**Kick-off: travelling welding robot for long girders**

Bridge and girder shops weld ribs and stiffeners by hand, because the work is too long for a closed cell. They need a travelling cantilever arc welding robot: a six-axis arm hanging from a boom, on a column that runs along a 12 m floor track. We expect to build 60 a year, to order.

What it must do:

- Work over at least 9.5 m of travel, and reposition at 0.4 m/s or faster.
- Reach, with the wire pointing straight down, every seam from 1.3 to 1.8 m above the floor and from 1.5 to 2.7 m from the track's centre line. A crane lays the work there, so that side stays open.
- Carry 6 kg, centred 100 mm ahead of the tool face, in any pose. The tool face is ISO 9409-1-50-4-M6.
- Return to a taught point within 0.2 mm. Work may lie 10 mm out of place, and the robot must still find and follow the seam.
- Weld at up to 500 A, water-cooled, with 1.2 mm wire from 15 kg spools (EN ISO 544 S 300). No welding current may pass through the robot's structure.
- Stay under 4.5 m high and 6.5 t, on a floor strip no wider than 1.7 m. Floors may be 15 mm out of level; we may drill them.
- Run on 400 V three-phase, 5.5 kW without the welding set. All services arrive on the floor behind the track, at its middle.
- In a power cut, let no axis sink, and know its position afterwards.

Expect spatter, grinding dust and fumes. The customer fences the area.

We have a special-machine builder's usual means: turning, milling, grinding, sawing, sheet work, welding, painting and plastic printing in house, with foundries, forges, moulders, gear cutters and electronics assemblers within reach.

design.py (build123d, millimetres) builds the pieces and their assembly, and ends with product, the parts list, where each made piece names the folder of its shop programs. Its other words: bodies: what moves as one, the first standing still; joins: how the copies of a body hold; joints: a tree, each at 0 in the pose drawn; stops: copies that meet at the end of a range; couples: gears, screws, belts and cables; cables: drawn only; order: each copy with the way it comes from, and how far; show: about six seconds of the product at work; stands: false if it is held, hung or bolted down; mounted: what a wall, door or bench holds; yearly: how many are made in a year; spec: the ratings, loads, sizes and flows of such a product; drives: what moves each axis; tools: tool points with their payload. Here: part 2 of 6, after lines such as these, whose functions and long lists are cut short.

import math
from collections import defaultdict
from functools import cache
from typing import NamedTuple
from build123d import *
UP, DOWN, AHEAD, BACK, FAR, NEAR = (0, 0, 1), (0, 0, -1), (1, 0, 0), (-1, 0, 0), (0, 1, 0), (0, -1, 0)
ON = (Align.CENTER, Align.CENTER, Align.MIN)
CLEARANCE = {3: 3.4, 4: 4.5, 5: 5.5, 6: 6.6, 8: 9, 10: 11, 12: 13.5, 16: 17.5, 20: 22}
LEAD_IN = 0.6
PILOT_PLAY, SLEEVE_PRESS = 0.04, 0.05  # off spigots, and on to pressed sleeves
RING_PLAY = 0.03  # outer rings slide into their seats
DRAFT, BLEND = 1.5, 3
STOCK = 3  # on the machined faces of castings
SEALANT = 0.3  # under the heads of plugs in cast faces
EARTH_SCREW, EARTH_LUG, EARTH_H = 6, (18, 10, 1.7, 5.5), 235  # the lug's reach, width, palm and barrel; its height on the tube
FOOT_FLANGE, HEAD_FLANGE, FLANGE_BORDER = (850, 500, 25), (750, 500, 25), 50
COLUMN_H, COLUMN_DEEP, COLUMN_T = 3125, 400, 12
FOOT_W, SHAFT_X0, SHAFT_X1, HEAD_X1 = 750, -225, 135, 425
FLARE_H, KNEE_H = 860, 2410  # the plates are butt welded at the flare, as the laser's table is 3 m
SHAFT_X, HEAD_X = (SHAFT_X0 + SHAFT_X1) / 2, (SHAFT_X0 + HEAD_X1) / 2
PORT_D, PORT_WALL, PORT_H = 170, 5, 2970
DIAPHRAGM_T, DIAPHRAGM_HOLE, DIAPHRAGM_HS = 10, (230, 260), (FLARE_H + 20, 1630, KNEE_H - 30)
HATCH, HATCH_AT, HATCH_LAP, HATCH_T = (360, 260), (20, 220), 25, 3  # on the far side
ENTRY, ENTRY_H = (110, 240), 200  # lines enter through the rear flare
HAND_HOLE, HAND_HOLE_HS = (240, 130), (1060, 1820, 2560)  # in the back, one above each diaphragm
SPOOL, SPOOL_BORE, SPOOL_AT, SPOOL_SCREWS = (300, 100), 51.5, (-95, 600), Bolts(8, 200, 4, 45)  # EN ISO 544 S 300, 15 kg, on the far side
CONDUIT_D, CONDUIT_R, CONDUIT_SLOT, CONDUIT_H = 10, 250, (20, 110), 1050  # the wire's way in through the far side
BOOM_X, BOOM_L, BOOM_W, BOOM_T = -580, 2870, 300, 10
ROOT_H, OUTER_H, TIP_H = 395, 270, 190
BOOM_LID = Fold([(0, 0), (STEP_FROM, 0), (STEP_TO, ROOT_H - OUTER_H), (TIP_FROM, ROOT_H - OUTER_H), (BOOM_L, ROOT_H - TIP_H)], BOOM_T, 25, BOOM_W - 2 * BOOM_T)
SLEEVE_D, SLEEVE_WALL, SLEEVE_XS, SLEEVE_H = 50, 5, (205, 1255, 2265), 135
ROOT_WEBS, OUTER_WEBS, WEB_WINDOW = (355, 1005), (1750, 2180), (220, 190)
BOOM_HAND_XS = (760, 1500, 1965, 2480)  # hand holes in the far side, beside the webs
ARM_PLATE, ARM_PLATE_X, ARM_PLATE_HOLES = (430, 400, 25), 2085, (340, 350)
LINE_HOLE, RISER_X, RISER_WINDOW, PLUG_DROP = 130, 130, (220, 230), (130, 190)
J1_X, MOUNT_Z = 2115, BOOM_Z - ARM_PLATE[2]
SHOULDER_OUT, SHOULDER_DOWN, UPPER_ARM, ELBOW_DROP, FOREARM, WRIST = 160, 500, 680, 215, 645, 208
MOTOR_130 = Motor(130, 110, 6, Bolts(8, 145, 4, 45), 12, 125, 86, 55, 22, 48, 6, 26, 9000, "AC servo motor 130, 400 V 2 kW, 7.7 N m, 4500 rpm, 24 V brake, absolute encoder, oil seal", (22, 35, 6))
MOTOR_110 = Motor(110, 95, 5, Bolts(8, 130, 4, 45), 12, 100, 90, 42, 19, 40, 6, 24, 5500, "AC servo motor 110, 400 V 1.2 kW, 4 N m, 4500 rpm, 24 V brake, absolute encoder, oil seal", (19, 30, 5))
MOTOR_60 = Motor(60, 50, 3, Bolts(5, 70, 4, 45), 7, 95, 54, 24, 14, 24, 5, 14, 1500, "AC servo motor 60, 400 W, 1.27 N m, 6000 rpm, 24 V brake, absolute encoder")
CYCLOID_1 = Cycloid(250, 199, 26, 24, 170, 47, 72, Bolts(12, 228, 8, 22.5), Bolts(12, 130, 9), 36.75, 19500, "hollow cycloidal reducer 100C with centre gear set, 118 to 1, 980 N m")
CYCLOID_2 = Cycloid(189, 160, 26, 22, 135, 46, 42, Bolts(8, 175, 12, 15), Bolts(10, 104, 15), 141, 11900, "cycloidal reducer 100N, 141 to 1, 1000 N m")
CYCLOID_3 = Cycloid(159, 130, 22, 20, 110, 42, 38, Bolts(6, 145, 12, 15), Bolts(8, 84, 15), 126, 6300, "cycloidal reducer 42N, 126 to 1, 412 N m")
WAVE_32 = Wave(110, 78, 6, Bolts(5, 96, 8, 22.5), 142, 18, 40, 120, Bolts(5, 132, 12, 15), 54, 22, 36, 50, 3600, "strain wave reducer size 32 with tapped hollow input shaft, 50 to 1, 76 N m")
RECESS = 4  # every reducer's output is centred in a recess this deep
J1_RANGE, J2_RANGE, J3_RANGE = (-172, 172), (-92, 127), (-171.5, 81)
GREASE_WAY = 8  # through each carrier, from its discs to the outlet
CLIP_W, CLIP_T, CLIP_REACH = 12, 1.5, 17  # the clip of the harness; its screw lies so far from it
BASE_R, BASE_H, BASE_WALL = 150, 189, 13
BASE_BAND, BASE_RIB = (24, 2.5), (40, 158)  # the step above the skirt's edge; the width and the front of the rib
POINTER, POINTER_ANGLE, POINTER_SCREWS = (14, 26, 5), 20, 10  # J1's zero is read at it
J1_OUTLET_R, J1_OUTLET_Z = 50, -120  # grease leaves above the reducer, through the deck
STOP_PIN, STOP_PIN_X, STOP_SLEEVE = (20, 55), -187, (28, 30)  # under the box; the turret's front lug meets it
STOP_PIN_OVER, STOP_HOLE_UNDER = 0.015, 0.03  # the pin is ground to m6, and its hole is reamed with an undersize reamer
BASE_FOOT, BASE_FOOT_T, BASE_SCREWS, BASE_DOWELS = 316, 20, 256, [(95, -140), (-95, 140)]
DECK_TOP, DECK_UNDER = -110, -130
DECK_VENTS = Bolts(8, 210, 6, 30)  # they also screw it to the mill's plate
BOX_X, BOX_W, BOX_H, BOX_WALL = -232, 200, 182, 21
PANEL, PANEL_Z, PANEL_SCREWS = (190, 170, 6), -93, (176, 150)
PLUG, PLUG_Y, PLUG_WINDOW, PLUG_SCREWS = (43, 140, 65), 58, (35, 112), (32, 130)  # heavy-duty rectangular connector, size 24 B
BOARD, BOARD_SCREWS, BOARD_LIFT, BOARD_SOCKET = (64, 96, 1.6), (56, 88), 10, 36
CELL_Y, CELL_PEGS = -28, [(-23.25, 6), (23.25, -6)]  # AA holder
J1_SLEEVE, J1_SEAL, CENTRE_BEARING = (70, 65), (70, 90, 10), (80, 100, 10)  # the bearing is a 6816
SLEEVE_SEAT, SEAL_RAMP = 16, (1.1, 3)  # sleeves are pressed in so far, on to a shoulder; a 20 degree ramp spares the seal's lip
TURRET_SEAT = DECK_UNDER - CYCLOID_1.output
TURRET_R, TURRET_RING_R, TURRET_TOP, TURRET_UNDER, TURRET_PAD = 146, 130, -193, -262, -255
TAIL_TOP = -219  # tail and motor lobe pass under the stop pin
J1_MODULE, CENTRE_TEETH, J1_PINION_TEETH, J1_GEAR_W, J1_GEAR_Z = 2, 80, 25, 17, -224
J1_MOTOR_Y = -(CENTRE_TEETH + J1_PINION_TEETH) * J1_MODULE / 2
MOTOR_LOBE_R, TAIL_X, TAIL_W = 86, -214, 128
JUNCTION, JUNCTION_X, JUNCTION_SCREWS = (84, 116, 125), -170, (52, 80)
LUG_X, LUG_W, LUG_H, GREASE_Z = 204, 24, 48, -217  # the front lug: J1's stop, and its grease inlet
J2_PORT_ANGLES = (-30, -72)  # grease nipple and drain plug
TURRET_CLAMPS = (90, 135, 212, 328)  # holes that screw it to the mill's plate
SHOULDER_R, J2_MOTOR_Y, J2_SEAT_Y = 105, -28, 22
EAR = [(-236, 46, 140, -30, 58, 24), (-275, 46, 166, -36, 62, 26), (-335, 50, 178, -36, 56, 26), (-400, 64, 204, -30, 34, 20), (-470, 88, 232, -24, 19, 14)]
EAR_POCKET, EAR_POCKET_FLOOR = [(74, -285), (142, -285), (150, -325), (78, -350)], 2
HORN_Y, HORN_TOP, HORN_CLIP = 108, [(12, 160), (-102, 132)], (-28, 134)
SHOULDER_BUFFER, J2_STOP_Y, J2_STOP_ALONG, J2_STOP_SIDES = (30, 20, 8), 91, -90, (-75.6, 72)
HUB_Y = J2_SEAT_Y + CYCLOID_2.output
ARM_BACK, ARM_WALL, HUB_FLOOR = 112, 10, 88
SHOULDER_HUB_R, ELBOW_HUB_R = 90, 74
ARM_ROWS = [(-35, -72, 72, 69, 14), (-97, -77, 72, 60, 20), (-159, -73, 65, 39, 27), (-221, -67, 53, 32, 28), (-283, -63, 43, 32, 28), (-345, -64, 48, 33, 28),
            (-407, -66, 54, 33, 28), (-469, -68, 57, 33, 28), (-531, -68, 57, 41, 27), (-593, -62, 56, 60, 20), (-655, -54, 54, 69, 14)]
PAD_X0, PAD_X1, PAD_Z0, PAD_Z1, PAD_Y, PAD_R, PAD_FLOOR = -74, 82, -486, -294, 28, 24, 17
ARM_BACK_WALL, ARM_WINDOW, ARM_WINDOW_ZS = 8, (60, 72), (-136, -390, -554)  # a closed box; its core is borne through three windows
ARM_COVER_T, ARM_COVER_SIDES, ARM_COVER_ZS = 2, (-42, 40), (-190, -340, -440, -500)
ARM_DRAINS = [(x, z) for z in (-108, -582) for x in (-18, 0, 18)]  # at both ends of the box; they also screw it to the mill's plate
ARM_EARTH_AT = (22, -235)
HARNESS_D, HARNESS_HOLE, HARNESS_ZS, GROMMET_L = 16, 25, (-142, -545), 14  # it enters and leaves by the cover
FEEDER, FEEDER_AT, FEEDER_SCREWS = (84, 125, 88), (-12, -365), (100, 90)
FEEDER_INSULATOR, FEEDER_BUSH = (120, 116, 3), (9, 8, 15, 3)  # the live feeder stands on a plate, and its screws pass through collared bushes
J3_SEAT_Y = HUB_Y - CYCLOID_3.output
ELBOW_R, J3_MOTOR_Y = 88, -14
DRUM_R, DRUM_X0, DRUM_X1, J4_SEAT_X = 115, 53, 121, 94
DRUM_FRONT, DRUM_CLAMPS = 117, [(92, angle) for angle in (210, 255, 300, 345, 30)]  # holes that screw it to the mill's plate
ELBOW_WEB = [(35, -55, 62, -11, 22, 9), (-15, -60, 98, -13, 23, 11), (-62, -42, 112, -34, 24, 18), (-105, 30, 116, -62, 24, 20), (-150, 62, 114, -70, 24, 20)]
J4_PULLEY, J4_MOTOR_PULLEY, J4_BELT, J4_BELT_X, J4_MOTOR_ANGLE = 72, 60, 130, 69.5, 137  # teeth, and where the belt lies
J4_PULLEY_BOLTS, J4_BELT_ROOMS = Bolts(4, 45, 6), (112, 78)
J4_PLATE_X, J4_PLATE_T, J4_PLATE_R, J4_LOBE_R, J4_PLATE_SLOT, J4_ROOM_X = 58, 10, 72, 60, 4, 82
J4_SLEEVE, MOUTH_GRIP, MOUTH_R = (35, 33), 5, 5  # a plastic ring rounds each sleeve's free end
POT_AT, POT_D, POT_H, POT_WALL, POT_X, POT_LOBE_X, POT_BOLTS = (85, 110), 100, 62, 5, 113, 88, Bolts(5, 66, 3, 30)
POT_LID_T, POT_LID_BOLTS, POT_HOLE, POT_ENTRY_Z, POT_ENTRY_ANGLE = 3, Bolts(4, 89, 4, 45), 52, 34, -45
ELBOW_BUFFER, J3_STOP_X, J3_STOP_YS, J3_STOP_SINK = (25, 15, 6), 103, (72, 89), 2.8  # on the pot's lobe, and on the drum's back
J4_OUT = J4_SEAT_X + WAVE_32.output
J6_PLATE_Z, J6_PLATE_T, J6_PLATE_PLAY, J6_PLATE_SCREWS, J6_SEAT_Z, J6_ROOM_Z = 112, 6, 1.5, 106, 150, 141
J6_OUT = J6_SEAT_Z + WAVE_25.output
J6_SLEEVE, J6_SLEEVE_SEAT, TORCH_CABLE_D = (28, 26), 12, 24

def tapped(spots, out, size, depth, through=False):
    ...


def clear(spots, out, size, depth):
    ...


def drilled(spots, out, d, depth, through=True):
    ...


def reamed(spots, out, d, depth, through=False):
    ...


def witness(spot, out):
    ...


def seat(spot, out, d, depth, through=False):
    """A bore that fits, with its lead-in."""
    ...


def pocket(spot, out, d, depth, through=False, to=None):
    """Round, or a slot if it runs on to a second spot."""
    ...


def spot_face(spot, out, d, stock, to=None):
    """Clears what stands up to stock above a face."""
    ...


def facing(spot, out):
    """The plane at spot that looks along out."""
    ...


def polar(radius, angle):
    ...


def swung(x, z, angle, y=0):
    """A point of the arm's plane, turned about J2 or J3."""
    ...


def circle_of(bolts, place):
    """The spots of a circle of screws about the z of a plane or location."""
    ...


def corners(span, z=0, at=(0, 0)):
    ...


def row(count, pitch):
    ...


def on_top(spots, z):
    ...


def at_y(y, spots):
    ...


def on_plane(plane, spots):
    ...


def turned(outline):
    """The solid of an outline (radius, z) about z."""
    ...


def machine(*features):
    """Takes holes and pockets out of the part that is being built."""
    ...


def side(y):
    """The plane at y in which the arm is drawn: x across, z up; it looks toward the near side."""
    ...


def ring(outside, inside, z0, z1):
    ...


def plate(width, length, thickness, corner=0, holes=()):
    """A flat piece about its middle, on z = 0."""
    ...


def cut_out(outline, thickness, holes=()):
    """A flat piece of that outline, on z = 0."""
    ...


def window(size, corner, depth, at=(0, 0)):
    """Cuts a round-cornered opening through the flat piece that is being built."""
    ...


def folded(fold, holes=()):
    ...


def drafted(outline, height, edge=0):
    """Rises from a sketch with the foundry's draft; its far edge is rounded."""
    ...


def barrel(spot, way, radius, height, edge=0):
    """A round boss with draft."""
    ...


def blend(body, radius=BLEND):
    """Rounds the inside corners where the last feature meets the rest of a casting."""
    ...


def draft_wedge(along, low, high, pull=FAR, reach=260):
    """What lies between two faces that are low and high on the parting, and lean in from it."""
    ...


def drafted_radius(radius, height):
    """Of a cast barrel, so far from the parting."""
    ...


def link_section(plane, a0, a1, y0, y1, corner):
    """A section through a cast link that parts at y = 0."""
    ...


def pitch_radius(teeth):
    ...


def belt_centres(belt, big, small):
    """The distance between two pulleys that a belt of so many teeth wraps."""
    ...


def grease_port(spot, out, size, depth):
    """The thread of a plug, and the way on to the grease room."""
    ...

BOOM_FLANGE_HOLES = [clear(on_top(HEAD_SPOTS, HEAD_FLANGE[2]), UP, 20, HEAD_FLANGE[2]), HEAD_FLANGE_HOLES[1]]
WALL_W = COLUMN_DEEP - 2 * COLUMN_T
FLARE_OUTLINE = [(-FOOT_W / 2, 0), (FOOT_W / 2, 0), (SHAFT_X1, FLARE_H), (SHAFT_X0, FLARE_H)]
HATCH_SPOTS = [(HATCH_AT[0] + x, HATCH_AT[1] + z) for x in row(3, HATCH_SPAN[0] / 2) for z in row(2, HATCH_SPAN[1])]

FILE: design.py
HATCH_HOLES = tapped(on_top(HATCH_SPOTS, 0), DOWN, 6, COLUMN_T, True)


SPOOL_HOLES = tapped(circle_of(SPOOL_SCREWS, Pos(*SPOOL_AT)), DOWN, SPOOL_SCREWS.size, COLUMN_T, True)
HAND_SPAN = [size + HATCH_LAP for size in HAND_HOLE]


def hand_hole_threads(middles, wall):
    """The covers' screws, from the underside of a flat piece."""
    return tapped([spot for at in middles for spot in corners(HAND_SPAN, 0, at)], DOWN, 6, wall, True)


def make_hand_hole_cover():
    """The lines are drawn in and tied through these holes"""
    return plate(*(size + 2 * HATCH_LAP for size in HAND_HOLE), HATCH_T, 12, [clear(corners(HAND_SPAN, HATCH_T), UP, 6, HATCH_T)])


def make_flare_side():
    return cut_out(FLARE_OUTLINE, COLUMN_T)


def make_hatch_side():
    """The far side of the flare, with the hatch to the track drive and the spool's threads"""
    with BuildPart() as wall:
        add(cut_out(FLARE_OUTLINE, COLUMN_T, [HATCH_HOLES, SPOOL_HOLES]))
        window(HATCH, 30, COLUMN_T, HATCH_AT)
    return wall.part


STOP_BUTTON_AT = (HATCH_AT[0] - 120, HATCH_AT[1] + 95)


def make_hatch_cover():
    """With the stop button's hole and vents for the track motor"""
    with BuildPart() as cover:
        with BuildSketch():
            with Locations(HATCH_AT):
                RectangleRounded(*(size + 2 * HATCH_LAP for size in HATCH), 12)
                with GridLocations(110, 16, 2, 6):
                    SlotOverall(90, 6, mode=Mode.SUBTRACT)
            with Locations(STOP_BUTTON_AT):
                Circle(22.4 / 2, mode=Mode.SUBTRACT)
        extrude(amount=HATCH_T)
        machine(clear(on_top(HATCH_SPOTS, HATCH_T), UP, 6, HATCH_T))
    return cover.part


def make_shaft_side():
    outline = [(SHAFT_X0, FLARE_H), (SHAFT_X1, FLARE_H), (SHAFT_X1, KNEE_H), (HEAD_X1, COLUMN_H), (SHAFT_X0, COLUMN_H)]
    return cut_out(outline, COLUMN_T, [pocket((SHAFT_X, PORT_H, COLUMN_T), UP, PORT_D + 0.1, COLUMN_T, True)])


CONDUIT_X = SPOOL_AT[0] + SPOOL[0] / 2 - CONDUIT_D


def make_far_shaft_side():
    """With the slot for the wire's conduit"""
    with BuildPart() as wall:
        add(make_shaft_side())
        window(CONDUIT_SLOT, CONDUIT_SLOT[0] / 2 - 1, COLUMN_T, (CONDUIT_X, CONDUIT_H))
    return wall.part


# the plates between the sides: the knee from which the outer face starts, where it ends, and the way in
WALLS = {"Flare front": ((SHAFT_X1, FLARE_H), (FOOT_W / 2, 0), BACK), "Flare back": ((SHAFT_X0, FLARE_H), (-FOOT_W / 2, 0), AHEAD),
         "Shaft front": ((SHAFT_X1, FLARE_H), (SHAFT_X1, KNEE_H), BACK), "Shaft back": ((SHAFT_X0, FLARE_H), (SHAFT_X0, COLUMN_H), AHEAD),
         "Head front": ((SHAFT_X1, KNEE_H), (HEAD_X1, COLUMN_H), BACK)}


def wall_length(name):
    """A leaning plate's square end stands on the flange with its inner edge."""
    run = Vector(WALLS[name][1]) - WALLS[name][0]
    return math.floor(10 * (run.length - COLUMN_T * abs(run.X / run.Y))) / 10


def wall_place(name):
    start, end, inward = WALLS[name]
    start, end = Vector(start[0], 0, start[1]), Vector(end[0], 0, end[1])
    along = (end - start).normalized()
    return Plane(start + along * wall_length(name) / 2, x_dir=along, z_dir=Vector(inward) - along * along.dot(Vector(inward))).location


def column_wall(name):
    return plate(wall_length(name), WALL_W, COLUMN_T)


def make_flare_front():
    return column_wall("Flare front")


def make_flare_back():
    with BuildPart() as wall:
        add(column_wall("Flare back"))
        window(ENTRY, 30, COLUMN_T, (wall_length("Flare back") / 2 - ENTRY_H, 0))
    return wall.part


def make_shaft_front():
    return column_wall("Shaft front")


BACK_HAND_HOLES = [(h - (FLARE_H + COLUMN_H) / 2, 0) for h in HAND_HOLE_HS]
SHAFT_BACK_HOLES = hand_hole_threads(BACK_HAND_HOLES, COLUMN_T)


def make_shaft_back():
    with BuildPart() as wall:
        add(column_wall("Shaft back"))
        for at in BACK_HAND_HOLES:
            window(HAND_HOLE, 40, COLUMN_T, at)
        machine(SHAFT_BACK_HOLES)
    return wall.part


def make_head_front():
    return column_wall("Head front")


def make_diaphragm():
    with BuildPart() as diaphragm:
        add(plate(SHAFT_X1 - SHAFT_X0 - 2 * COLUMN_T, WALL_W, DIAPHRAGM_T))
        window(DIAPHRAGM_HOLE, 40, DIAPHRAGM_T)
    return diaphragm.part


def make_column_port():
    return ring(PORT_D, PORT_D - 2 * PORT_WALL, 0, COLUMN_DEEP)


# ================================================================ boom
BOOM_INSIDE = BOOM_W - 2 * BOOM_T
PLUG_X = J1_X + BOX_X - PANEL[2] - PLUG[2] + 28  # where the arm's two cables come down


def make_boom_flange():
    with BuildPart() as flange:
        add(plate(*HEAD_FLANGE, holes=BOOM_FLANGE_HOLES))
        window(RISER_WINDOW, 30, HEAD_FLANGE[2], (RISER_X - HEAD_X, 0))
    return flange.part


def make_boom_side():
    top = [(x, ROOT_H - drop) for x, drop in BOOM_LID.corners]
    with BuildPart() as web:
        with BuildSketch() as outline:
            Polygon((0, 0), (BOOM_L, 0), *top[::-1], align=None)
            for corner, radius in zip(top[1:], (BOOM_LID.radius + BOOM_T, BOOM_LID.radius, BOOM_LID.radius + BOOM_T)):
                fillet(outline.vertices().sort_by_distance(corner)[0], radius)
            with Locations(*[(x, SLEEVE_H) for x in SLEEVE_XS]):
                Circle(SLEEVE_D / 2 + 0.05, mode=Mode.SUBTRACT)
        extrude(amount=BOOM_T)
    return web.part


BOOM_HAND_HOLES = [(x, SLEEVE_H) for x in BOOM_HAND_XS]
BOOM_SIDE_HOLES = hand_hole_threads(BOOM_HAND_HOLES, BOOM_T)


def make_far_boom_side():
    with BuildPart() as web:
        add(make_boom_side())
        for at in BOOM_HAND_HOLES:
            window(HAND_HOLE, 40, BOOM_T, at)
        machine(BOOM_SIDE_HOLES)
    return web.part


def make_boom_lid():
    return folded(BOOM_LID)


def make_boom_floor():
    middle = BOOM_X + BOOM_L / 2
    with BuildPart() as floor:
        add(plate(BOOM_L, BOOM_INSIDE, BOOM_T, holes=[pocket((J1_X - middle, 0, BOOM_T), UP, LINE_HOLE, BOOM_T, True)]))
        window(RISER_WINDOW, 30, BOOM_T, (RISER_X - middle, 0))
        window(PLUG_DROP, 30, BOOM_T, (PLUG_X - 30 - middle, 0))
    return floor.part


def make_boom_heel():
    return plate(BOOM_INSIDE, ROOT_H - 2 * BOOM_T, BOOM_T)


def make_boom_nose():
    return plate(BOOM_INSIDE, TIP_H - 2 * BOOM_T, BOOM_T)


def boom_web(height):
    with BuildPart() as web:
        add(plate(BOOM_INSIDE, height - 2 * BOOM_T, BOOM_T))
        window(WEB_WINDOW, 30, BOOM_T, (0, (OUTER_H - height) / 2))
    return web.part


def make_root_web():
    return boom_web(ROOT_H)


def make_outer_web():
    return boom_web(OUTER_H)


def make_boom_sleeve():
    return ring(SLEEVE_D, SLEEVE_D - 2 * SLEEVE_WALL, 0, BOOM_W)


ARM_PLATE_J1 = (J1_X - ARM_PLATE_X, 0)
ARM_PLATE_FOOT_HOLES = tapped(corners((BASE_SCREWS, BASE_SCREWS), 0, ARM_PLATE_J1), DOWN, 16, ARM_PLATE[2], True)
ARM_PLATE_DOWEL_HOLES = reamed([(ARM_PLATE_J1[0] + x, y, 0) for x, y in BASE_DOWELS], DOWN, 10, ARM_PLATE[2], True)
ARM_PLATE_RIM_HOLES = clear(corners(ARM_PLATE_HOLES), DOWN, 16, ARM_PLATE[2])


def make_arm_plate():
    bore = pocket((*ARM_PLATE_J1, 0), DOWN, LINE_HOLE, ARM_PLATE[2], True)
    return plate(*ARM_PLATE, holes=[bore, ARM_PLATE_FOOT_HOLES, ARM_PLATE_DOWEL_HOLES, ARM_PLATE_RIM_HOLES])


# ================================================================ base
J1_REDUCER = facing((0, 0, TURRET_SEAT), UP)
PANEL_PLANE = facing((BOX_X, 0, PANEL_Z), BACK)
BASE_FOOT_HOLES = clear(corners((BASE_SCREWS, BASE_SCREWS)), UP, 16, BASE_FOOT_T)
BASE_DOWEL_HOLES = reamed([(x, y, 0) for x, y in BASE_DOWELS], UP, 10, 12)
BASE_DECK_FACE = spot_face((0, 0, DECK_TOP), UP, CYCLOID_1.output_bolts.circle + 60, STOCK)
BASE_DECK_HOLES = clear(circle_of(CYCLOID_1.output_bolts, Pos(0, 0, DECK_TOP)), UP, 12, DECK_TOP - DECK_UNDER)
BASE_EARTH_HOLE = tapped([(-CYCLOID_1.output_bolts.circle / 2, 0, DECK_TOP)], UP, EARTH_SCREW, 12)
BASE_VENT_HOLES = drilled(circle_of(DECK_VENTS, Pos(0, 0, DECK_TOP + STOCK)), UP, DECK_VENTS.size, DECK_TOP + STOCK - DECK_UNDER + RECESS)
BASE_PILOT = seat((0, 0, DECK_UNDER - RECESS), DOWN, CYCLOID_1.carrier, RECESS)
BASE_SLEEVE_SEAT = seat((0, 0, DECK_UNDER), DOWN, J1_SLEEVE[0], SLEEVE_SEAT)
BASE_BORE = pocket((0, 0, DECK_UNDER), DOWN, J1_SLEEVE[1], DECK_TOP - DECK_UNDER, True)
POINTER_WAY = (*polar(1, POINTER_ANGLE), 0)
BASE_OUTLET_SPOT = (*polar(drafted_radius(BASE_R, J1_OUTLET_Z + BASE_FOOT_T) + SEALANT, POINTER_ANGLE), J1_OUTLET_Z)
BASE_OUTLET = [tapped([BASE_OUTLET_SPOT], POINTER_WAY, 12, 16), drilled([BASE_OUTLET_SPOT], POINTER_WAY, 10.2, BASE_R - J1_OUTLET_R - 3, False)]
BASE_OUTLET_RISER = drilled([(*polar(J1_OUTLET_R, POINTER_ANGLE), DECK_UNDER)], DOWN, GREASE_WAY, J1_OUTLET_Z - DECK_UNDER, False)
POINTER_Z = BASE_BAND[0] / 2 - BASE_H + 1
POINTER_SEAT = Plane(Rot(0, 0, POINTER_ANGLE) * Pos(drafted_radius(BASE_R - BASE_BAND[1], POINTER_Z + BASE_FOOT_T), 0, POINTER_Z) * Rot(0, DRAFT, 0) * Plane.YZ.location)
BASE_POINTER_HOLES = tapped(on_plane(POINTER_SEAT, [(0, y, 0) for y in row(2, POINTER_SCREWS)]), tuple(POINTER_SEAT.z_dir), 4, 9, True)
BOX_FLOOR = PANEL_Z - PANEL[1] / 2 + 18
BASE_PIN_HOLE = reamed([(STOP_PIN_X, 0, -BOX_H)], DOWN, STOP_PIN[0] - STOP_HOLE_UNDER, BOX_FLOOR + BOX_H, True)
BASE_PANEL_HOLES = tapped(on_plane(PANEL_PLANE, corners(PANEL_SCREWS)), BACK, 5, 12)


@cache
def base_outside():
    """Barrel, square foot and connector box; the mould parts under the foot."""
    parting = Plane.XY.offset(-BASE_FOOT_T)
    box_end = BOX_X - 2 * STOCK + 0.2
    with BuildPart() as body:
        with BuildSketch(parting, mode=Mode.PRIVATE) as box:
            with Locations((box_end / 2, 0)):
                RectangleRounded(-box_end, BOX_W + 8, 8)
        with BuildSketch(parting, mode=Mode.PRIVATE) as foot:
            RectangleRounded(BASE_FOOT, BASE_FOOT, 30)
        add(drafted(foot.sketch, BASE_FOOT_T + STOCK))
        add(drafted(box.sketch, BASE_FOOT_T + STOCK))
        add(drafted(box.sketch, BASE_FOOT_T - BOX_H, 3))
        add(barrel(parting.origin, DOWN, BASE_R, BASE_H - BASE_BAND[0] - BASE_FOOT_T))
        blend(body, 5)
        add(barrel(parting.origin, DOWN, BASE_R - BASE_BAND[1], BASE_H - BASE_FOOT_T, 3))
        with BuildSketch(parting, mode=Mode.PRIVATE) as rib:
            with Locations((BASE_RIB[1] - 0.5, 0)):
                RectangleRounded(30, BASE_RIB[0] + 6, 6, align=(Align.MAX, Align.CENTER))
        add(drafted(rib.sketch, BASE_FOOT_T + BASE_BAND[0] + 6 - BASE_H))
        blend(body)
        add(barrel((0, 0, -BASE_H), UP, TURRET_RING_R + 5, BASE_H + DECK_UNDER - RECESS, 4), mode=Mode.SUBTRACT)  # skirt over the reducer
    return body.part


@cache
def base_core():
    """The room above the deck and in the box, open to the mounting face and to the panel"""
    inside = BASE_R - BASE_WALL - 2
    with BuildPart() as core:
        add(barrel((0, 0, -BASE_FOOT_T), UP, inside, 60))
        add(barrel((0, 0, -BASE_FOOT_T), DOWN, inside, -DECK_TOP - BASE_FOOT_T - STOCK, 6))
        with BuildSketch(PANEL_PLANE.offset(20)):
            RectangleRounded(BOX_W - 2 * BOX_WALL, 2 * (PANEL_Z - BOX_FLOOR), 10)
        extrude(amount=BOX_X - 20 + BASE_R + 2)
        with BuildSketch(facing((-BASE_R - 5, 0, (DECK_TOP - BASE_FOOT_T) / 2), BACK)):
            RectangleRounded(BOX_W - 2 * BOX_WALL - 20, 66, 10)
        extrude(amount=-50)
    return core.part


def make_base():
    with BuildPart() as base:
        add(base_outside())
        add(base_core(), mode=Mode.SUBTRACT)
        split(bisect_by=Plane.XY, keep=Keep.BOTTOM)
        split(bisect_by=PANEL_PLANE, keep=Keep.BOTTOM)
        machine(BASE_FOOT_HOLES, BASE_DOWEL_HOLES, BASE_DECK_FACE, BASE_DECK_HOLES, BASE_EARTH_HOLE, BASE_VENT_HOLES, BASE_PILOT, BASE_SLEEVE_SEAT, BASE_BORE, BASE_PANEL_HOLES)
        machine(*BASE_OUTLET, BASE_OUTLET_RISER, BASE_POINTER_HOLES, BASE_PIN_HOLE)
    return base.part


POINTER_HOLES = clear([(0, y, POINTER[2]) for y in row(2, POINTER_SCREWS)], UP, 4, POINTER[2])


def make_j1_pointer():
    half, top = POINTER[0] / 2, POINTER_SCREWS
    tip = top - POINTER[1]
    return cut_out([(-half, top), (-half, tip + half), (0, tip), (half, tip + half), (half, top)], POINTER[2], [POINTER_HOLES])


PLUG_SPOTS = [spot for y in (-PLUG_Y, PLUG_Y) for spot in corners(PLUG_SCREWS, PANEL[2], (y, 0))]
PANEL_PLUG_HOLES = tapped(PLUG_SPOTS, UP, 4, PANEL[2], True)
PANEL_BOARD_HOLES = clear(corners(BOARD_SCREWS, PANEL[2]), UP, 3, PANEL[2])


def make_connector_panel():
    with BuildPart() as panel:
        add(plate(*PANEL, 6, [clear(corners(PANEL_SCREWS, PANEL[2]), UP, 5, PANEL[2]), PANEL_PLUG_HOLES, PANEL_BOARD_HOLES]))
        with BuildSketch():
            with GridLocations(2 * PLUG_Y, 0, 2, 1):
                RectangleRounded(*PLUG_WINDOW, 3)
        extrude(amount=PANEL[2], mode=Mode.SUBTRACT)
    return panel.part


def make_battery_board():
    """Keeps the encoders' turn counts without power"""
    return plate(*BOARD, 0, [drilled(corners(BOARD_SCREWS, BOARD[2]), UP, 3.2, BOARD[2]), drilled([(x, CELL_Y + y, BOARD[2]) for x, y in CELL_PEGS], UP, 2.6, BOARD[2])])


def sleeve_outline(size, length, ramp=(0.3, 0.3)):
    """The outside of a sleeve that lines a spinning bore, from its free end on z = 0 to the pressed one"""
    radius = (size[0] + SLEEVE_PRESS) / 2
    return [(radius - ramp[0], 0), (radius, ramp[1]), (radius, length - 1), (radius - 0.3, length)]


def cable_sleeve(size, outline):
    return turned([(size[1] / 2, 0), *outline, (size[1] / 2, outline[-1][1])])


J4_SLEEVE_X, J6_SLEEVE_Z = J4_PLATE_X - J4_PLATE_T - MOUTH_GRIP - 1, J6_PLATE_Z - MOUTH_GRIP - 1
J1_SLEEVE_OUTLINE = sleeve_outline(J1_SLEEVE, DECK_UNDER + SLEEVE_SEAT - TURRET_UNDER, SEAL_RAMP)
J4_SLEEVE_OUTLINE = sleeve_outline(J4_SLEEVE, J4_OUT + RECESS + 1 + SLEEVE_SEAT - J4_SLEEVE_X)
J6_SLEEVE_OUTLINE = sleeve_outline(J6_SLEEVE, J6_OUT + RECESS + 1 + J6_SLEEVE_SEAT - J6_SLEEVE_Z)


def make_j1_sleeve():
    return cable_sleeve(J1_SLEEVE, J1_SLEEVE_OUTLINE)


def make_j4_sleeve():
    return cable_sleeve(J4_SLEEVE, J4_SLEEVE_OUTLINE)


def make_j6_sleeve():
    return cable_sleeve(J6_SLEEVE, J6_SLEEVE_OUTLINE)


def mouth_flare(size):
    """The quarter circle over which the cables slide, from the ring's face to the sleeve's bore."""
    return [(size[1] / 2 + MOUTH_R, -MOUTH_R - 1), (size[1] / 2, -1)]


def mouth_ring(size):
    """Pressed over a sleeve's end, which lies on z = 0"""
    (face, throat), grip, outside = mouth_flare(size), size[0] / 2, size[1] / 2 + MOUTH_R + 1
    with BuildPart() as mouth:
        with BuildSketch(Plane.XZ):
            with BuildLine():
                RadiusArc(face, throat, MOUTH_R)
                Polyline(throat, (throat[0], 0), (grip, 0), (grip, MOUTH_GRIP - LEAD_IN), (grip + LEAD_IN, MOUTH_GRIP), (outside, MOUTH_GRIP), (outside, face[1]), face)
            make_face()
        revolve(axis=Axis.Z)
    return mouth.part


def make_j4_mouth():
    return mouth_ring(J4_SLEEVE)


def make_j6_mouth():
    return mouth_ring(J6_SLEEVE)


# ================================================================ turret
def shoulder(y):
    return (SHOULDER_OUT, y, -SHOULDER_DOWN)


J1_MOTOR = facing((0, J1_MOTOR_Y, TURRET_PAD), UP)
J2_REDUCER, J2_MOTOR = facing(shoulder(J2_SEAT_Y), FAR), facing(shoulder(J2_MOTOR_Y), FAR)
GEAR_FLOOR = J1_GEAR_Z - 3
TURRET_J1_FACE = spot_face((0, 0, TURRET_SEAT), UP, 2 * TURRET_RING_R + 6, 2 * STOCK)
TURRET_J1_SEAT = seat((0, 0, TURRET_SEAT), UP, CYCLOID_1.spigot, CYCLOID_1.spigot_h + 1)
TURRET_GEAR_ROOM = pocket((0, 0, TURRET_SEAT - TURRET_J1_SEAT.depth), UP, CENTRE_TEETH * J1_MODULE + 12, TURRET_SEAT - TURRET_J1_SEAT.depth - GEAR_FLOOR)
TURRET_BEARING_SEAT = seat((0, 0, GEAR_FLOOR), UP, CENTRE_BEARING[1] + RING_PLAY, CENTRE_BEARING[2])
TURRET_SEAL_SEAT = seat((0, 0, GEAR_FLOOR - CENTRE_BEARING[2]), UP, J1_SEAL[1], J1_SEAL[2] + 1)
SEAL_FLOOR = GEAR_FLOOR - CENTRE_BEARING[2] - TURRET_SEAL_SEAT.depth
TURRET_BORE = pocket((0, 0, SEAL_FLOOR), UP, J1_SLEEVE[0] + 4, SEAL_FLOOR - TURRET_UNDER, True)
TURRET_J1_HOLES = tapped(circle_of(CYCLOID_1.case_bolts, J1_REDUCER), UP, 12, 20)
TURRET_CLAMP_HOLES = drilled([(*polar(CYCLOID_1.case_bolts.circle / 2, angle), TURRET_SEAT) for angle in TURRET_CLAMPS], UP, 8, TURRET_SEAT - TURRET_UNDER)
TURRET_MOTOR_FACE = spot_face(J1_MOTOR.origin, DOWN, 2 * MOTOR_LOBE_R + 2, TURRET_PAD - TURRET_UNDER)
TURRET_MOTOR_SEAT = seat(J1_MOTOR.origin, DOWN, MOTOR_130.pilot, MOTOR_130.pilot_h + 1)
TURRET_PINION_ROOM = pocket(J1_MOTOR.origin, DOWN, J1_PINION_TEETH * J1_MODULE + 8, TURRET_SEAT - CYCLOID_1.spigot_h - TURRET_PAD)  # runs out into the reducer's seat
TURRET_MOTOR_HOLES = tapped(circle_of(MOTOR_130.bolts, J1_MOTOR), DOWN, 8, 16)
TURRET_BOX_FACE = spot_face((JUNCTION_X, 0, TURRET_PAD), DOWN, 150, TURRET_PAD - TURRET_UNDER)
TURRET_BOX_HOLES = tapped(corners(JUNCTION_SCREWS, TURRET_PAD, (JUNCTION_X, 0)), DOWN, 6, 14)
TURRET_EARTH_HOLE = tapped([(JUNCTION_X + JUNCTION[0] / 2 + 16, 0, TURRET_PAD)], DOWN, EARTH_SCREW, 12)
TURRET_J2_FACE = spot_face(shoulder(J2_SEAT_Y), FAR, 2 * SHOULDER_R + 4, 24)
TURRET_J2_SEAT = seat(shoulder(J2_SEAT_Y), FAR, CYCLOID_2.spigot, CYCLOID_2.spigot_h + 1)
TURRET_J2_BORE = seat(shoulder(J2_SEAT_Y - TURRET_J2_SEAT.depth), FAR, MOTOR_130.pilot, J2_SEAT_Y - TURRET_J2_SEAT.depth - J2_MOTOR_Y + STOCK, True)
TURRET_J2_HOLES = tapped(circle_of(CYCLOID_2.case_bolts, J2_REDUCER), FAR, 8, 16)
TURRET_J2_MOTOR_FACE = spot_face(shoulder(J2_MOTOR_Y), NEAR, 176, 2 * STOCK)
TURRET_J2_MOTOR_SEAT = seat(shoulder(J2_MOTOR_Y), NEAR, MOTOR_130.pilot, MOTOR_130.pilot_h)
TURRET_J2_MOTOR_HOLES = tapped(circle_of(MOTOR_130.bolts, J2_MOTOR), NEAR, 8, 15)
TURRET_GREASE_FACE = spot_face((LUG_X, 0, GREASE_Z), AHEAD, LUG_H + 10, STOCK)
TURRET_GREASE_HOLE = tapped([(LUG_X, 0, GREASE_Z)], AHEAD, 16, 14)
TURRET_GREASE_WAY = drilled([(LUG_X, 0, GREASE_Z)], AHEAD, 13, LUG_X - TURRET_GEAR_ROOM.d / 2 + 2)
J2_PORTS = [grease_port(tuple(shoulder(0) + swung(drafted_radius(SHOULDER_R, J2_MOTOR_Y / 2) + SEALANT, 0, angle, J2_MOTOR_Y / 2)), tuple(swung(1, 0, angle)), 10, SHOULDER_R - MOTOR_130.pilot / 2 + 1) for angle in J2_PORT_ANGLES]
TURRET_MARKS = [witness((*polar(TURRET_R, POINTER_ANGLE), TURRET_TOP - 6), POINTER_WAY), witness((SHOULDER_OUT + drafted_radius(SHOULDER_R, 16), 16, -SHOULDER_DOWN), AHEAD)]


def horn_face(end):
    """Where the horn's face for an end of J2's range lies on the parting, from the axis, and the way in which it looks."""
    way = math.copysign(1, J2_RANGE[end])
    behind = SHOULDER_BUFFER[1] - J2_STOP_Y * math.tan(math.radians(DRAFT))
    return swung(J2_STOP_SIDES[end] + way * behind, J2_STOP_ALONG, J2_RANGE[end]), swung(-way, 0, J2_RANGE[end])


def on_drafted_face(foot, out, y):
    """The plane at y on a cast face that rises from the parting at foot."""
    lean = math.tan(math.radians(DRAFT))
    return facing(foot + (Vector(FAR) - out * lean) * y, out + Vector(FAR) * lean)


def buffer_thread(seat, buffer):
    return tapped([tuple(seat.origin)], tuple(seat.z_dir), buffer[2], 1.5 * buffer[2])


J2_BUFFERS = [on_drafted_face(shoulder(0) + foot, out, J2_STOP_Y) for foot, out in map(horn_face, (0, 1))]
TURRET_BUFFER_HOLES = [buffer_thread(seat, SHOULDER_BUFFER) for seat in J2_BUFFERS]
TURRET_CLIP_HOLE = tapped([(SHOULDER_OUT + HORN_CLIP[0] - CLIP_REACH, HORN_Y, HORN_CLIP[1] - SHOULDER_DOWN)], FAR, 5, 12)

@cache
def turret_outside():
    """Disc with its motor lobe, tail and lug, ear with its horn, and shoulder barrel; the mould parts at y = 0."""
    with BuildPart() as tail:
        with BuildSketch(Plane.XY.offset(TURRET_UNDER - 1)) as plan:
            Circle(TURRET_R)
            with Locations((0, J1_MOTOR_Y)):
                Circle(MOTOR_LOBE_R)
            add(link_section(Plane.XY, TAIL_X, 0, -TAIL_W / 2, TAIL_W / 2, 14))
            fillet([v for v in plan.vertices() if abs(Vector(v).length - TURRET_R) < 0.01 and abs(v.Y) > 1], 15)
        extrude(amount=TAIL_TOP - TURRET_UNDER + 2)
        add(draft_wedge(UP, TURRET_UNDER, TAIL_TOP), mode=Mode.INTERSECT)
    with BuildPart() as disc:
        with Locations((0, 0, TURRET_UNDER - 1)):
            Cylinder(TURRET_R, TURRET_TOP - TURRET_UNDER + 2, align=ON)
        add(draft_wedge(UP, TURRET_UNDER, TURRET_TOP), mode=Mode.INTERSECT)
    with BuildSketch(side(0)) as horn:
        ends = [foot + swung(0, along, angle) for (foot, _), angle, way in zip(map(horn_face, (0, 1)), J2_RANGE, (-1, 1)) for along in row(2, -way * (SHOULDER_BUFFER[0] + 10))]
        Polygon(*[(SHOULDER_OUT + x, z - SHOULDER_DOWN) for x, z in [*((end.X, end.Z) for end in ends), *HORN_TOP]], align=None)
        fillet(horn.vertices(), 6)
    with BuildPart() as body:
        with Locations((0, 0, TURRET_TOP - 10)):
            Cylinder(TURRET_RING_R, 40, align=ON, rotation=(0, 0, 90))
        add(draft_wedge(UP, TURRET_UNDER, TURRET_SEAT + 2 * STOCK - 1), mode=Mode.INTERSECT)
        add(disc.part)
        blend(body)
        add(tail.part)
        extrude(link_section(Plane((TURRET_R - 20, 0, 0), x_dir=UP, z_dir=BACK), GREASE_Z - LUG_H / 2, GREASE_Z + LUG_H / 2 - 1, -LUG_W / 2, LUG_W / 2, 3), -90)
        add(draft_wedge(AHEAD, -400, LUG_X + STOCK - 1), mode=Mode.INTERSECT)
        loft([link_section(Plane.XY.offset(z), *rest) for z, *rest in EAR])
        add(barrel(shoulder(0), FAR, SHOULDER_R, J2_SEAT_Y + STOCK))
        add(barrel(shoulder(0), NEAR, SHOULDER_R, STOCK - J2_MOTOR_Y, 10))
        blend(body)
        add(drafted(horn.sketch, -HORN_Y))
        add(barrel(shoulder(J2_SEAT_Y + 20), NEAR, CYCLOID_2.spigot / 2 - STOCK, J2_SEAT_Y + 19, 4), mode=Mode.SUBTRACT)
        with BuildSketch(side(70), mode=Mode.PRIVATE) as hollow:
            Polygon(*EAR_POCKET, align=None)
            fillet(hollow.vertices(), 14)
        add(drafted(hollow.sketch, 70 - EAR_POCKET_FLOOR, 6), mode=Mode.SUBTRACT)
    return body.part


@cache
def turret_core():
    """Reducer seat, gear room and cable bore, with a print at each end."""
    seat_r, room_r, bore_r = (cut.d / 2 - STOCK for cut in (TURRET_J1_SEAT, TURRET_GEAR_ROOM, TURRET_BORE))
    top, step, floor, end = TURRET_SEAT + 45, TURRET_SEAT - TURRET_J1_SEAT.depth + STOCK, GEAR_FLOOR + STOCK, TURRET_UNDER - 35
    with BuildPart() as core:
        add(turned([(0, top), (seat_r, top), (seat_r, step), (room_r, step), (room_r, floor), (bore_r, floor), (bore_r, end), (0, end)]))
        add(draft_wedge(UP, end + 1, top - 1), mode=Mode.INTERSECT)
    return core.part


def make_turret():
    with BuildPart() as turret:
        add(turret_outside())
        add(turret_core(), mode=Mode.SUBTRACT)
        machine(TURRET_J1_FACE, TURRET_J1_SEAT, TURRET_GEAR_ROOM, TURRET_BEARING_SEAT, TURRET_SEAL_SEAT, TURRET_BORE, TURRET_J1_HOLES, TURRET_CLAMP_HOLES)
        machine(TURRET_MOTOR_FACE, TURRET_MOTOR_SEAT, TURRET_PINION_ROOM, TURRET_MOTOR_HOLES, TURRET_BOX_FACE, TURRET_BOX_HOLES, TURRET_EARTH_HOLE)
        machine(TURRET_J2_FACE, TURRET_J2_SEAT, TURRET_J2_BORE, TURRET_J2_HOLES, TURRET_J2_MOTOR_FACE, TURRET_J2_MOTOR_SEAT, TURRET_J2_MOTOR_HOLES)
        machine(TURRET_GREASE_FACE, TURRET_GREASE_HOLE, TURRET_GREASE_WAY, *sum(J2_PORTS, []), *TURRET_MARKS, *TURRET_BUFFER_HOLES, TURRET_CLIP_HOLE)
    return turret.part


# ================================================================ upper arm
ARM_PARTING = ARM_BACK + STOCK
ARM_HUBS = [(0, SHOULDER_HUB_R, CYCLOID_2), (-UPPER_ARM, ELBOW_HUB_R, CYCLOID_3)]
ARM_PILOTS = [seat((0, HUB_Y - RECESS, z), NEAR, reducer.carrier, RECESS) for z, _, reducer in ARM_HUBS]
ARM_WELLS = [pocket((0, ARM_BACK, z), FAR, reducer.output_bolts.circle + 24, ARM_BACK - HUB_FLOOR) for z, _, reducer in ARM_HUBS]
ARM_HUB_HOLES = [clear(circle_of(reducer.output_bolts, facing((0, HUB_FLOOR, z), FAR)), FAR, reducer.output_bolts.size, HUB_FLOOR - HUB_Y) for z, _, reducer in ARM_HUBS]
ARM_OUTLETS = [tapped([(0, HUB_FLOOR, z)], FAR, 10, HUB_FLOOR - HUB_Y, True) for z, *_ in ARM_HUBS]  # grease leaves J2 and J3 on their axes
ARM_HUB_SPOTS = [(x, z + rise) for (z, radius, _), angle in zip(ARM_HUBS, (45, -45)) for x, rise in (polar(radius - 12, angle), polar(radius - 12, 180 - angle))]
ARM_BACK_SPOTS = [(x, z) for z in ARM_COVER_ZS for x in ARM_COVER_SIDES]
ARM_COVER_HOLES = [tapped(at_y(ARM_BACK, ARM_HUB_SPOTS), FAR, 5, 10), tapped(at_y(ARM_BACK, ARM_BACK_SPOTS), FAR, 5, ARM_BACK_WALL, True)]
ARM_EARTH_HOLE = tapped(at_y(ARM_BACK, [ARM_EARTH_AT]), FAR, EARTH_SCREW, ARM_BACK_WALL, True)
ARM_DRAIN_HOLES = drilled(at_y(HUB_Y + RECESS, ARM_DRAINS), FAR, 6, 2 * ARM_WALL)
FEEDER_PLANE = facing((FEEDER_AT[0], PAD_Y, FEEDER_AT[1]), NEAR)
ARM_FEEDER_HOLES = tapped(on_plane(FEEDER_PLANE, corners(FEEDER_SCREWS)), NEAR, 6, 10)
ARM_MARKS = [witness((way * drafted_radius(radius, ARM_PARTING - HUB_Y - 6), HUB_Y + 6, z), (way, 0, 0)) for (z, radius, _), way in zip(ARM_HUBS, (1, -1))]


def arm_section(z, x0, x1, y0, corner, wall=0):
    """The box's section, round toward the near side; it runs on past the parting."""
    far = ARM_PARTING + 12
    lean = (far - y0) * math.tan(math.radians(DRAFT + 1))
    with BuildSketch(Plane.XY.offset(z)) as section:
        Polygon((x0 + wall + lean, y0 + wall), (x1 - wall - lean, y0 + wall), (x1 - wall, far), (x0 + wall, far), align=None)
        fillet(section.vertices().group_by(Axis.Y)[0], corner - wall / 2)
    return section.sketch


def feeder_pad(plane, inset=0):
    with BuildSketch(plane) as pad:
        with Locations(((PAD_X0 + PAD_X1) / 2, (PAD_Z0 + PAD_Z1) / 2)):
            RectangleRounded(PAD_X1 - PAD_X0 - 2 * inset, PAD_Z1 - PAD_Z0 - 2 * inset, PAD_R - inset)
    return pad.sketch


@cache
def upper_arm_outside():
    with BuildPart() as body:
        loft([arm_section(*rows) for rows in ARM_ROWS])
        split(bisect_by=side(ARM_PARTING), keep=Keep.TOP)
        for z, radius, _ in ARM_HUBS:
            add(barrel((0, ARM_PARTING, z), NEAR, radius, ARM_PARTING - HUB_Y + RECESS, 6))
            blend(body)
        add(drafted(feeder_pad(side(ARM_PARTING)), ARM_PARTING - PAD_Y + STOCK, 8))
        blend(body)
    return body.part


@cache
def upper_arm_core():
    """The room inside the box, and the windows in its back"""
    inside = ARM_BACK - ARM_BACK_WALL
    with BuildPart() as core:
        loft([arm_section(*rows, wall=ARM_WALL) for rows in ARM_ROWS])
        split(bisect_by=Plane.XY.offset(ARM_ROWS[1][0] + 2), keep=Keep.BOTTOM)
        split(bisect_by=Plane.XY.offset(ARM_ROWS[-2][0] - 2), keep=Keep.TOP)
        add(drafted(feeder_pad(side(ARM_PARTING), ARM_WALL), ARM_PARTING - PAD_Y - PAD_FLOOR, 5))
        split(bisect_by=side(inside), keep=Keep.TOP)
        fillet(core.faces().sort_by(Axis.Y)[-1].edges(), BLEND)
        with BuildSketch(side(ARM_PARTING)):
            with Locations(*[(0, z) for z in ARM_WINDOW_ZS]):
                RectangleRounded(*ARM_WINDOW, 14)
        extrude(amount=ARM_PARTING - inside)
    return core.part


def make_upper_arm():
    with BuildPart() as arm:
        add(upper_arm_outside())
        add(upper_arm_core(), mode=Mode.SUBTRACT)
        split(bisect_by=side(ARM_BACK), keep=Keep.TOP)
        split(bisect_by=side(PAD_Y), keep=Keep.BOTTOM)
        machine(*ARM_PILOTS, *ARM_WELLS, *ARM_HUB_HOLES, *ARM_OUTLETS, *ARM_COVER_HOLES, ARM_EARTH_HOLE, ARM_DRAIN_HOLES, ARM_FEEDER_HOLES, *ARM_MARKS)
    return arm.part


def make_upper_arm_cover():
    """Closes the windows and both screw wells on the far side; it leaves the earth lug and the grease outlets free"""
    with BuildPart() as cover:
        with BuildSketch():
            Polygon(*[(x0 + 3, z) for z, x0, *_ in ARM_ROWS], *[(x1 - 3, z) for z, _, x1, *_ in ARM_ROWS[::-1]], align=None)
            for z, radius, _ in ARM_HUBS:
                with Locations((0, z)):
                    Circle(radius - 3)
                    Circle(7, mode=Mode.SUBTRACT)
            add(feeder_pad(Plane.XY, 3))
            with Locations(*[(0, z) for z in HARNESS_ZS]):
                Circle(HARNESS_HOLE / 2, mode=Mode.SUBTRACT)
            with Locations((ARM_EARTH_AT[0], ARM_EARTH_AT[1] + 12)):
                SlotOverall(44, 16, rotation=90, mode=Mode.SUBTRACT)
        extrude(amount=ARM_COVER_T)
        machine(clear(on_top(ARM_HUB_SPOTS + ARM_BACK_SPOTS, ARM_COVER_T), UP, 5, ARM_COVER_T))
    return cover.part


def make_feeder_insulator():
    return plate(*FEEDER_INSULATOR, 6, [clear(corners(FEEDER_SCREWS, FEEDER_INSULATOR[2]), UP, 6, FEEDER_INSULATOR[2])])


# ================================================================ elbow
def on_j4(x, at=(0, 0)):
    return (x, at[0], at[1] - ELBOW_DROP)


J3_REDUCER, J3_MOTOR = facing((0, J3_SEAT_Y, 0), FAR), facing((0, J3_MOTOR_Y, 0), FAR)
J4_REDUCER, POT_PLANE = facing(on_j4(J4_SEAT_X), AHEAD), facing(on_j4(POT_X, POT_AT), AHEAD)
J4_CENTRES = belt_centres(J4_BELT, J4_PULLEY, J4_MOTOR_PULLEY)
J4_MOTOR_AT, J4_PLATE_PLANE = polar(J4_CENTRES, J4_MOTOR_ANGLE), facing(on_j4(J4_PLATE_X - J4_PLATE_T), AHEAD)
J4_PLATE_SPOTS = [*(polar(J4_PLATE_R - 9, J4_MOTOR_ANGLE + angle) for angle in (-75, -140, 140, 75)),
                  *(tuple(Vector(J4_MOTOR_AT) + polar(J4_LOBE_R - 9, J4_MOTOR_ANGLE + angle))[:2] for angle in (-48, 48))]
ELBOW_J3_FACE = spot_face(J3_REDUCER.origin, FAR, 2 * ELBOW_R + 2, STOCK)
ELBOW_J3_SEAT = seat(J3_REDUCER.origin, FAR, CYCLOID_3.spigot, CYCLOID_3.spigot_h + 1)
ELBOW_J3_BORE = seat((0, J3_SEAT_Y - ELBOW_J3_SEAT.depth, 0), FAR, MOTOR_110.pilot, J3_SEAT_Y - ELBOW_J3_SEAT.depth - J3_MOTOR_Y + STOCK, True)
ELBOW_J3_HOLES = tapped(circle_of(CYCLOID_3.case_bolts, J3_REDUCER), FAR, 6, 12)
ELBOW_MOTOR_FACE = spot_face(J3_MOTOR.origin, NEAR, 156, 36)
ELBOW_MOTOR_SEAT = seat(J3_MOTOR.origin, NEAR, MOTOR_110.pilot, MOTOR_110.pilot_h)
ELBOW_MOTOR_HOLES = tapped(circle_of(MOTOR_110.bolts, J3_MOTOR), NEAR, 8, 10)
J3_PORT = grease_port((0, J3_MOTOR_Y + MOTOR_110.pilot_h + 4, ELBOW_R), UP, 10, ELBOW_R - MOTOR_110.pilot / 2 + 1)  # J3's grease inlet
ELBOW_J4_WELL = pocket(on_j4(DRUM_FRONT), AHEAD, WAVE_32.outside + 10, DRUM_FRONT - J4_SEAT_X)
ELBOW_J4_SEAT = seat(J4_REDUCER.origin, AHEAD, WAVE_32.pilot, J4_SEAT_X - J4_ROOM_X, True)
ELBOW_J4_HOLES = clear(circle_of(WAVE_32.fixed_bolts, J4_REDUCER), AHEAD, 5, J4_SEAT_X - J4_ROOM_X)
ELBOW_POT_FACE = spot_face(POT_PLANE.origin, AHEAD, POT_D + 6, DRUM_FRONT - POT_X)
ELBOW_POT_BORE = pocket(POT_PLANE.origin, AHEAD, POT_HOLE, POT_X - POT_LOBE_X + 1, True)
ELBOW_POT_HOLES = tapped(circle_of(POT_BOLTS, POT_PLANE), AHEAD, 5, 10)
ELBOW_CLAMP_HOLES = drilled([on_j4(DRUM_FRONT, polar(*at)) for at in DRUM_CLAMPS], AHEAD, 8, DRUM_FRONT - DRUM_X0)
ELBOW_PLATE_FACES = [spot_face(on_j4(J4_PLATE_X), BACK, 2 * J4_PLATE_R + 6, 10), spot_face(on_j4(J4_PLATE_X, J4_MOTOR_AT), BACK, 2 * J4_LOBE_R + 6, 60)]
ELBOW_BELT_ROOMS = [pocket(on_j4(J4_PLATE_X), BACK, d, J4_ROOM_X - J4_PLATE_X, to=to) for d, to in zip(J4_BELT_ROOMS, (None, on_j4(J4_PLATE_X, J4_MOTOR_AT)))]
ELBOW_PLATE_HOLES = tapped([on_j4(J4_PLATE_X, at) for at in J4_PLATE_SPOTS], BACK, 5, 12)
LOBE_TOP, LOBE_FALL = POT_AT[1] + POT_D / 2 + 3, 0.033
ELBOW_BUFFER_FACE = spot_face(on_j4(DRUM_X0 + J3_STOP_SINK, (J3_STOP_YS[1], 0)), BACK, ELBOW_BUFFER[0] + 1, J3_STOP_SINK)
J3_BUFFERS = [facing(on_j4(DRUM_X0 + J3_STOP_SINK, (J3_STOP_YS[1], 0)), BACK), facing(on_j4(J3_STOP_X, (J3_STOP_YS[0], LOBE_TOP - LOBE_FALL * J3_STOP_YS[0])), (0, LOBE_FALL, 1))]
ELBOW_BUFFER_HOLES = [buffer_thread(seat, ELBOW_BUFFER) for seat in J3_BUFFERS]
ELBOW_MARKS = [witness((-drafted_radius(ELBOW_R, 20), 20, 0), BACK), witness(on_j4(DRUM_FRONT, (0, -WAVE_32.outside / 2 - 10)), AHEAD)]


@cache
def elbow_outside():
    """J3 barrel, web, and the J4 drum with lobes for its motor and the connector pot; the mould parts at y = 0."""
    across = facing(on_j4(DRUM_X0 - 1), AHEAD)
    with BuildPart() as lobe:
        with BuildSketch(across):
            with Locations(POT_AT):
                Circle(POT_D / 2)
            Polygon((0, 60), (POT_AT[0], 60), (POT_AT[0], LOBE_TOP - LOBE_FALL * POT_AT[0]), (0, LOBE_TOP), align=None)
        extrude(amount=DRUM_X1 - DRUM_X0 + 2)
        add(draft_wedge(AHEAD, POT_LOBE_X - 1, DRUM_X1 - 0.5), mode=Mode.INTERSECT)
    with BuildPart() as body:
        with BuildSketch(Plane.XZ.offset(0).shift_origin(on_j4(0))) as rim:
            with Locations((DRUM_X0 - 1, 0)):
                Rectangle(DRUM_X1 - DRUM_X0 + 2, DRUM_R, align=(Align.MIN, Align.MIN))
            fillet(rim.vertices().group_by(Axis.Y)[-1], 18)
        revolve(axis=Axis(on_j4(0), AHEAD))
        with BuildSketch(across):
            with Locations(J4_MOTOR_AT):
                Circle(J4_LOBE_R + 1)
            Polygon((J4_MOTOR_AT[0], 30), (0, 30), (0, J4_MOTOR_AT[1] + J4_LOBE_R + 4), (J4_MOTOR_AT[0], J4_MOTOR_AT[1] + J4_LOBE_R + 0.5), align=None)
        extrude(amount=DRUM_X1 - DRUM_X0 + 2)
        add(draft_wedge(AHEAD, DRUM_X0, DRUM_X1), mode=Mode.INTERSECT)
        add(lobe.part)
        loft([link_section(Plane.XY.offset(z), *rest) for z, *rest in ELBOW_WEB])
        blend(body, 2.5)
        add(barrel((0, 0, 0), FAR, ELBOW_R, J3_SEAT_Y + STOCK))
        add(barrel((0, 0, 0), NEAR, ELBOW_R, STOCK - J3_MOTOR_Y, 6))
        blend(body)
        add(barrel((0, J3_SEAT_Y + STOCK, 0), NEAR, CYCLOID_3.spigot / 2 - STOCK, ELBOW_J3_SEAT.depth, 4), mode=Mode.SUBTRACT)
    return body.part


@cache
def elbow_core():
    """Belt room, bore and reducer well along J4, with a print at each end."""
    room_r, bore_r, well_r = (cut.d / 2 - STOCK for cut in (ELBOW_BELT_ROOMS[0], ELBOW_J4_SEAT, ELBOW_J4_WELL))
    rear, floor, wall, front = DRUM_X0 - 35, J4_ROOM_X - STOCK, J4_SEAT_X + STOCK, DRUM_X1 + 35
    with BuildPart() as core:
        with Locations(facing(on_j4(0), AHEAD)):
            add(turned([(0, rear), (room_r, rear), (room_r, floor), (bore_r, floor), (bore_r, wall), (well_r, wall), (well_r, front), (0, front)]))
        add(draft_wedge(AHEAD, rear + 1, front - 1), mode=Mode.INTERSECT)
    return core.part


def make_elbow():
    with BuildPart() as elbow:
        add(elbow_outside())
        add(elbow_core(), mode=Mode.SUBTRACT)
        split(bisect_by=Plane.YZ.offset(DRUM_FRONT), keep=Keep.BOTTOM)
        machine(ELBOW_J3_FACE, ELBOW_J3_SEAT, ELBOW_J3_BORE, ELBOW_J3_HOLES, ELBOW_MOTOR_FACE, ELBOW_MOTOR_SEAT, ELBOW_MOTOR_HOLES, *J3_PORT)
        machine(ELBOW_J4_WELL, ELBOW_J4_SEAT, ELBOW_J4_HOLES, ELBOW_POT_FACE, ELBOW_POT_BORE, ELBOW_POT_HOLES, ELBOW_CLAMP_HOLES)
        machine(*ELBOW_PLATE_FACES, *ELBOW_BELT_ROOMS, ELBOW_PLATE_HOLES, ELBOW_BUFFER_FACE, *ELBOW_BUFFER_HOLES, *ELBOW_MARKS)
    return elbow.part


J4_PLATE_MOTOR_SEAT = seat((*J4_MOTOR_AT, 0), DOWN, MOTOR_60.pilot, J4_PLATE_T, True)
J4_PLATE_MOTOR_HOLES = tapped(circle_of(MOTOR_60.bolts, Pos(*J4_MOTOR_AT)), DOWN, 5, J4_PLATE_T, True)
J4_SLIDE = Vector(polar(J4_PLATE_SLOT / 2, J4_MOTOR_ANGLE))
J4_PLATE_SLOTS = [pocket(tuple(Vector(at) - J4_SLIDE), DOWN, CLEARANCE[5], J4_PLATE_T, True, tuple(Vector(at) + J4_SLIDE)) for at in J4_PLATE_SPOTS]
J4_BELT_RUN = Vector(J4_CENTRES / 2, (pitch_radius(J4_PULLEY) + pitch_radius(J4_MOTOR_PULLEY)) / 2).rotate(Axis.Z, J4_MOTOR_ANGLE)
J4_PLATE_SIGHT_HOLE = tapped([tuple(J4_BELT_RUN)], DOWN, 10, J4_PLATE_T, True)  # the belt's tension is tried through it


def make_j4_motor_plate():
    """Closes the belt room, and slides in its slots to tighten the belt."""
    with BuildPart() as cover:
        with BuildSketch():
            Circle(J4_PLATE_R)
            with Locations(J4_MOTOR_AT):
                Circle(J4_LOBE_R)
            Circle(J4_SLEEVE[0] / 2 + J4_PLATE_SLOT - 1, mode=Mode.SUBTRACT)
        extrude(amount=J4_PLATE_T)
        machine(*J4_PLATE_SLOTS, J4_PLATE_MOTOR_SEAT, J4_PLATE_MOTOR_HOLES, J4_PLATE_SIGHT_HOLE)
    return cover.part


POT_INSIDE = POT_D - 22
POT_OUTLINE = [(POT_D / 2 - 3, 0), (POT_D / 2 - 3, POT_H - 18), (POT_D / 2, POT_H - 15), (POT_D / 2, POT_H - 1), (POT_D / 2 - 1, POT_H)]
POT_FLOOR_HOLES = clear(circle_of(POT_BOLTS, Pos()), DOWN, 5, POT_WALL)
POT_LID_HOLES = tapped(circle_of(POT_LID_BOLTS, Pos(0, 0, POT_H)), UP, 4, 9)
POT_ENTRY = drilled([(*polar(POT_D / 2, POT_ENTRY_ANGLE), POT_ENTRY_Z)], (*polar(1, POT_ENTRY_ANGLE), 0), HARNESS_HOLE, POT_D / 2 - POT_INSIDE / 2 + 3)  # for the harness, on the far side


def make_connector_pot():
    """Holds the plugs at which the harness divides."""
    with BuildPart() as pot:
        add(turned([(POT_HOLE / 2, 0), *POT_OUTLINE, (POT_INSIDE / 2, POT_H), (POT_INSIDE / 2, POT_WALL), (POT_HOLE / 2, POT_WALL)]))
        machine(POT_FLOOR_HOLES, POT_LID_HOLES, POT_ENTRY)
    return pot.part
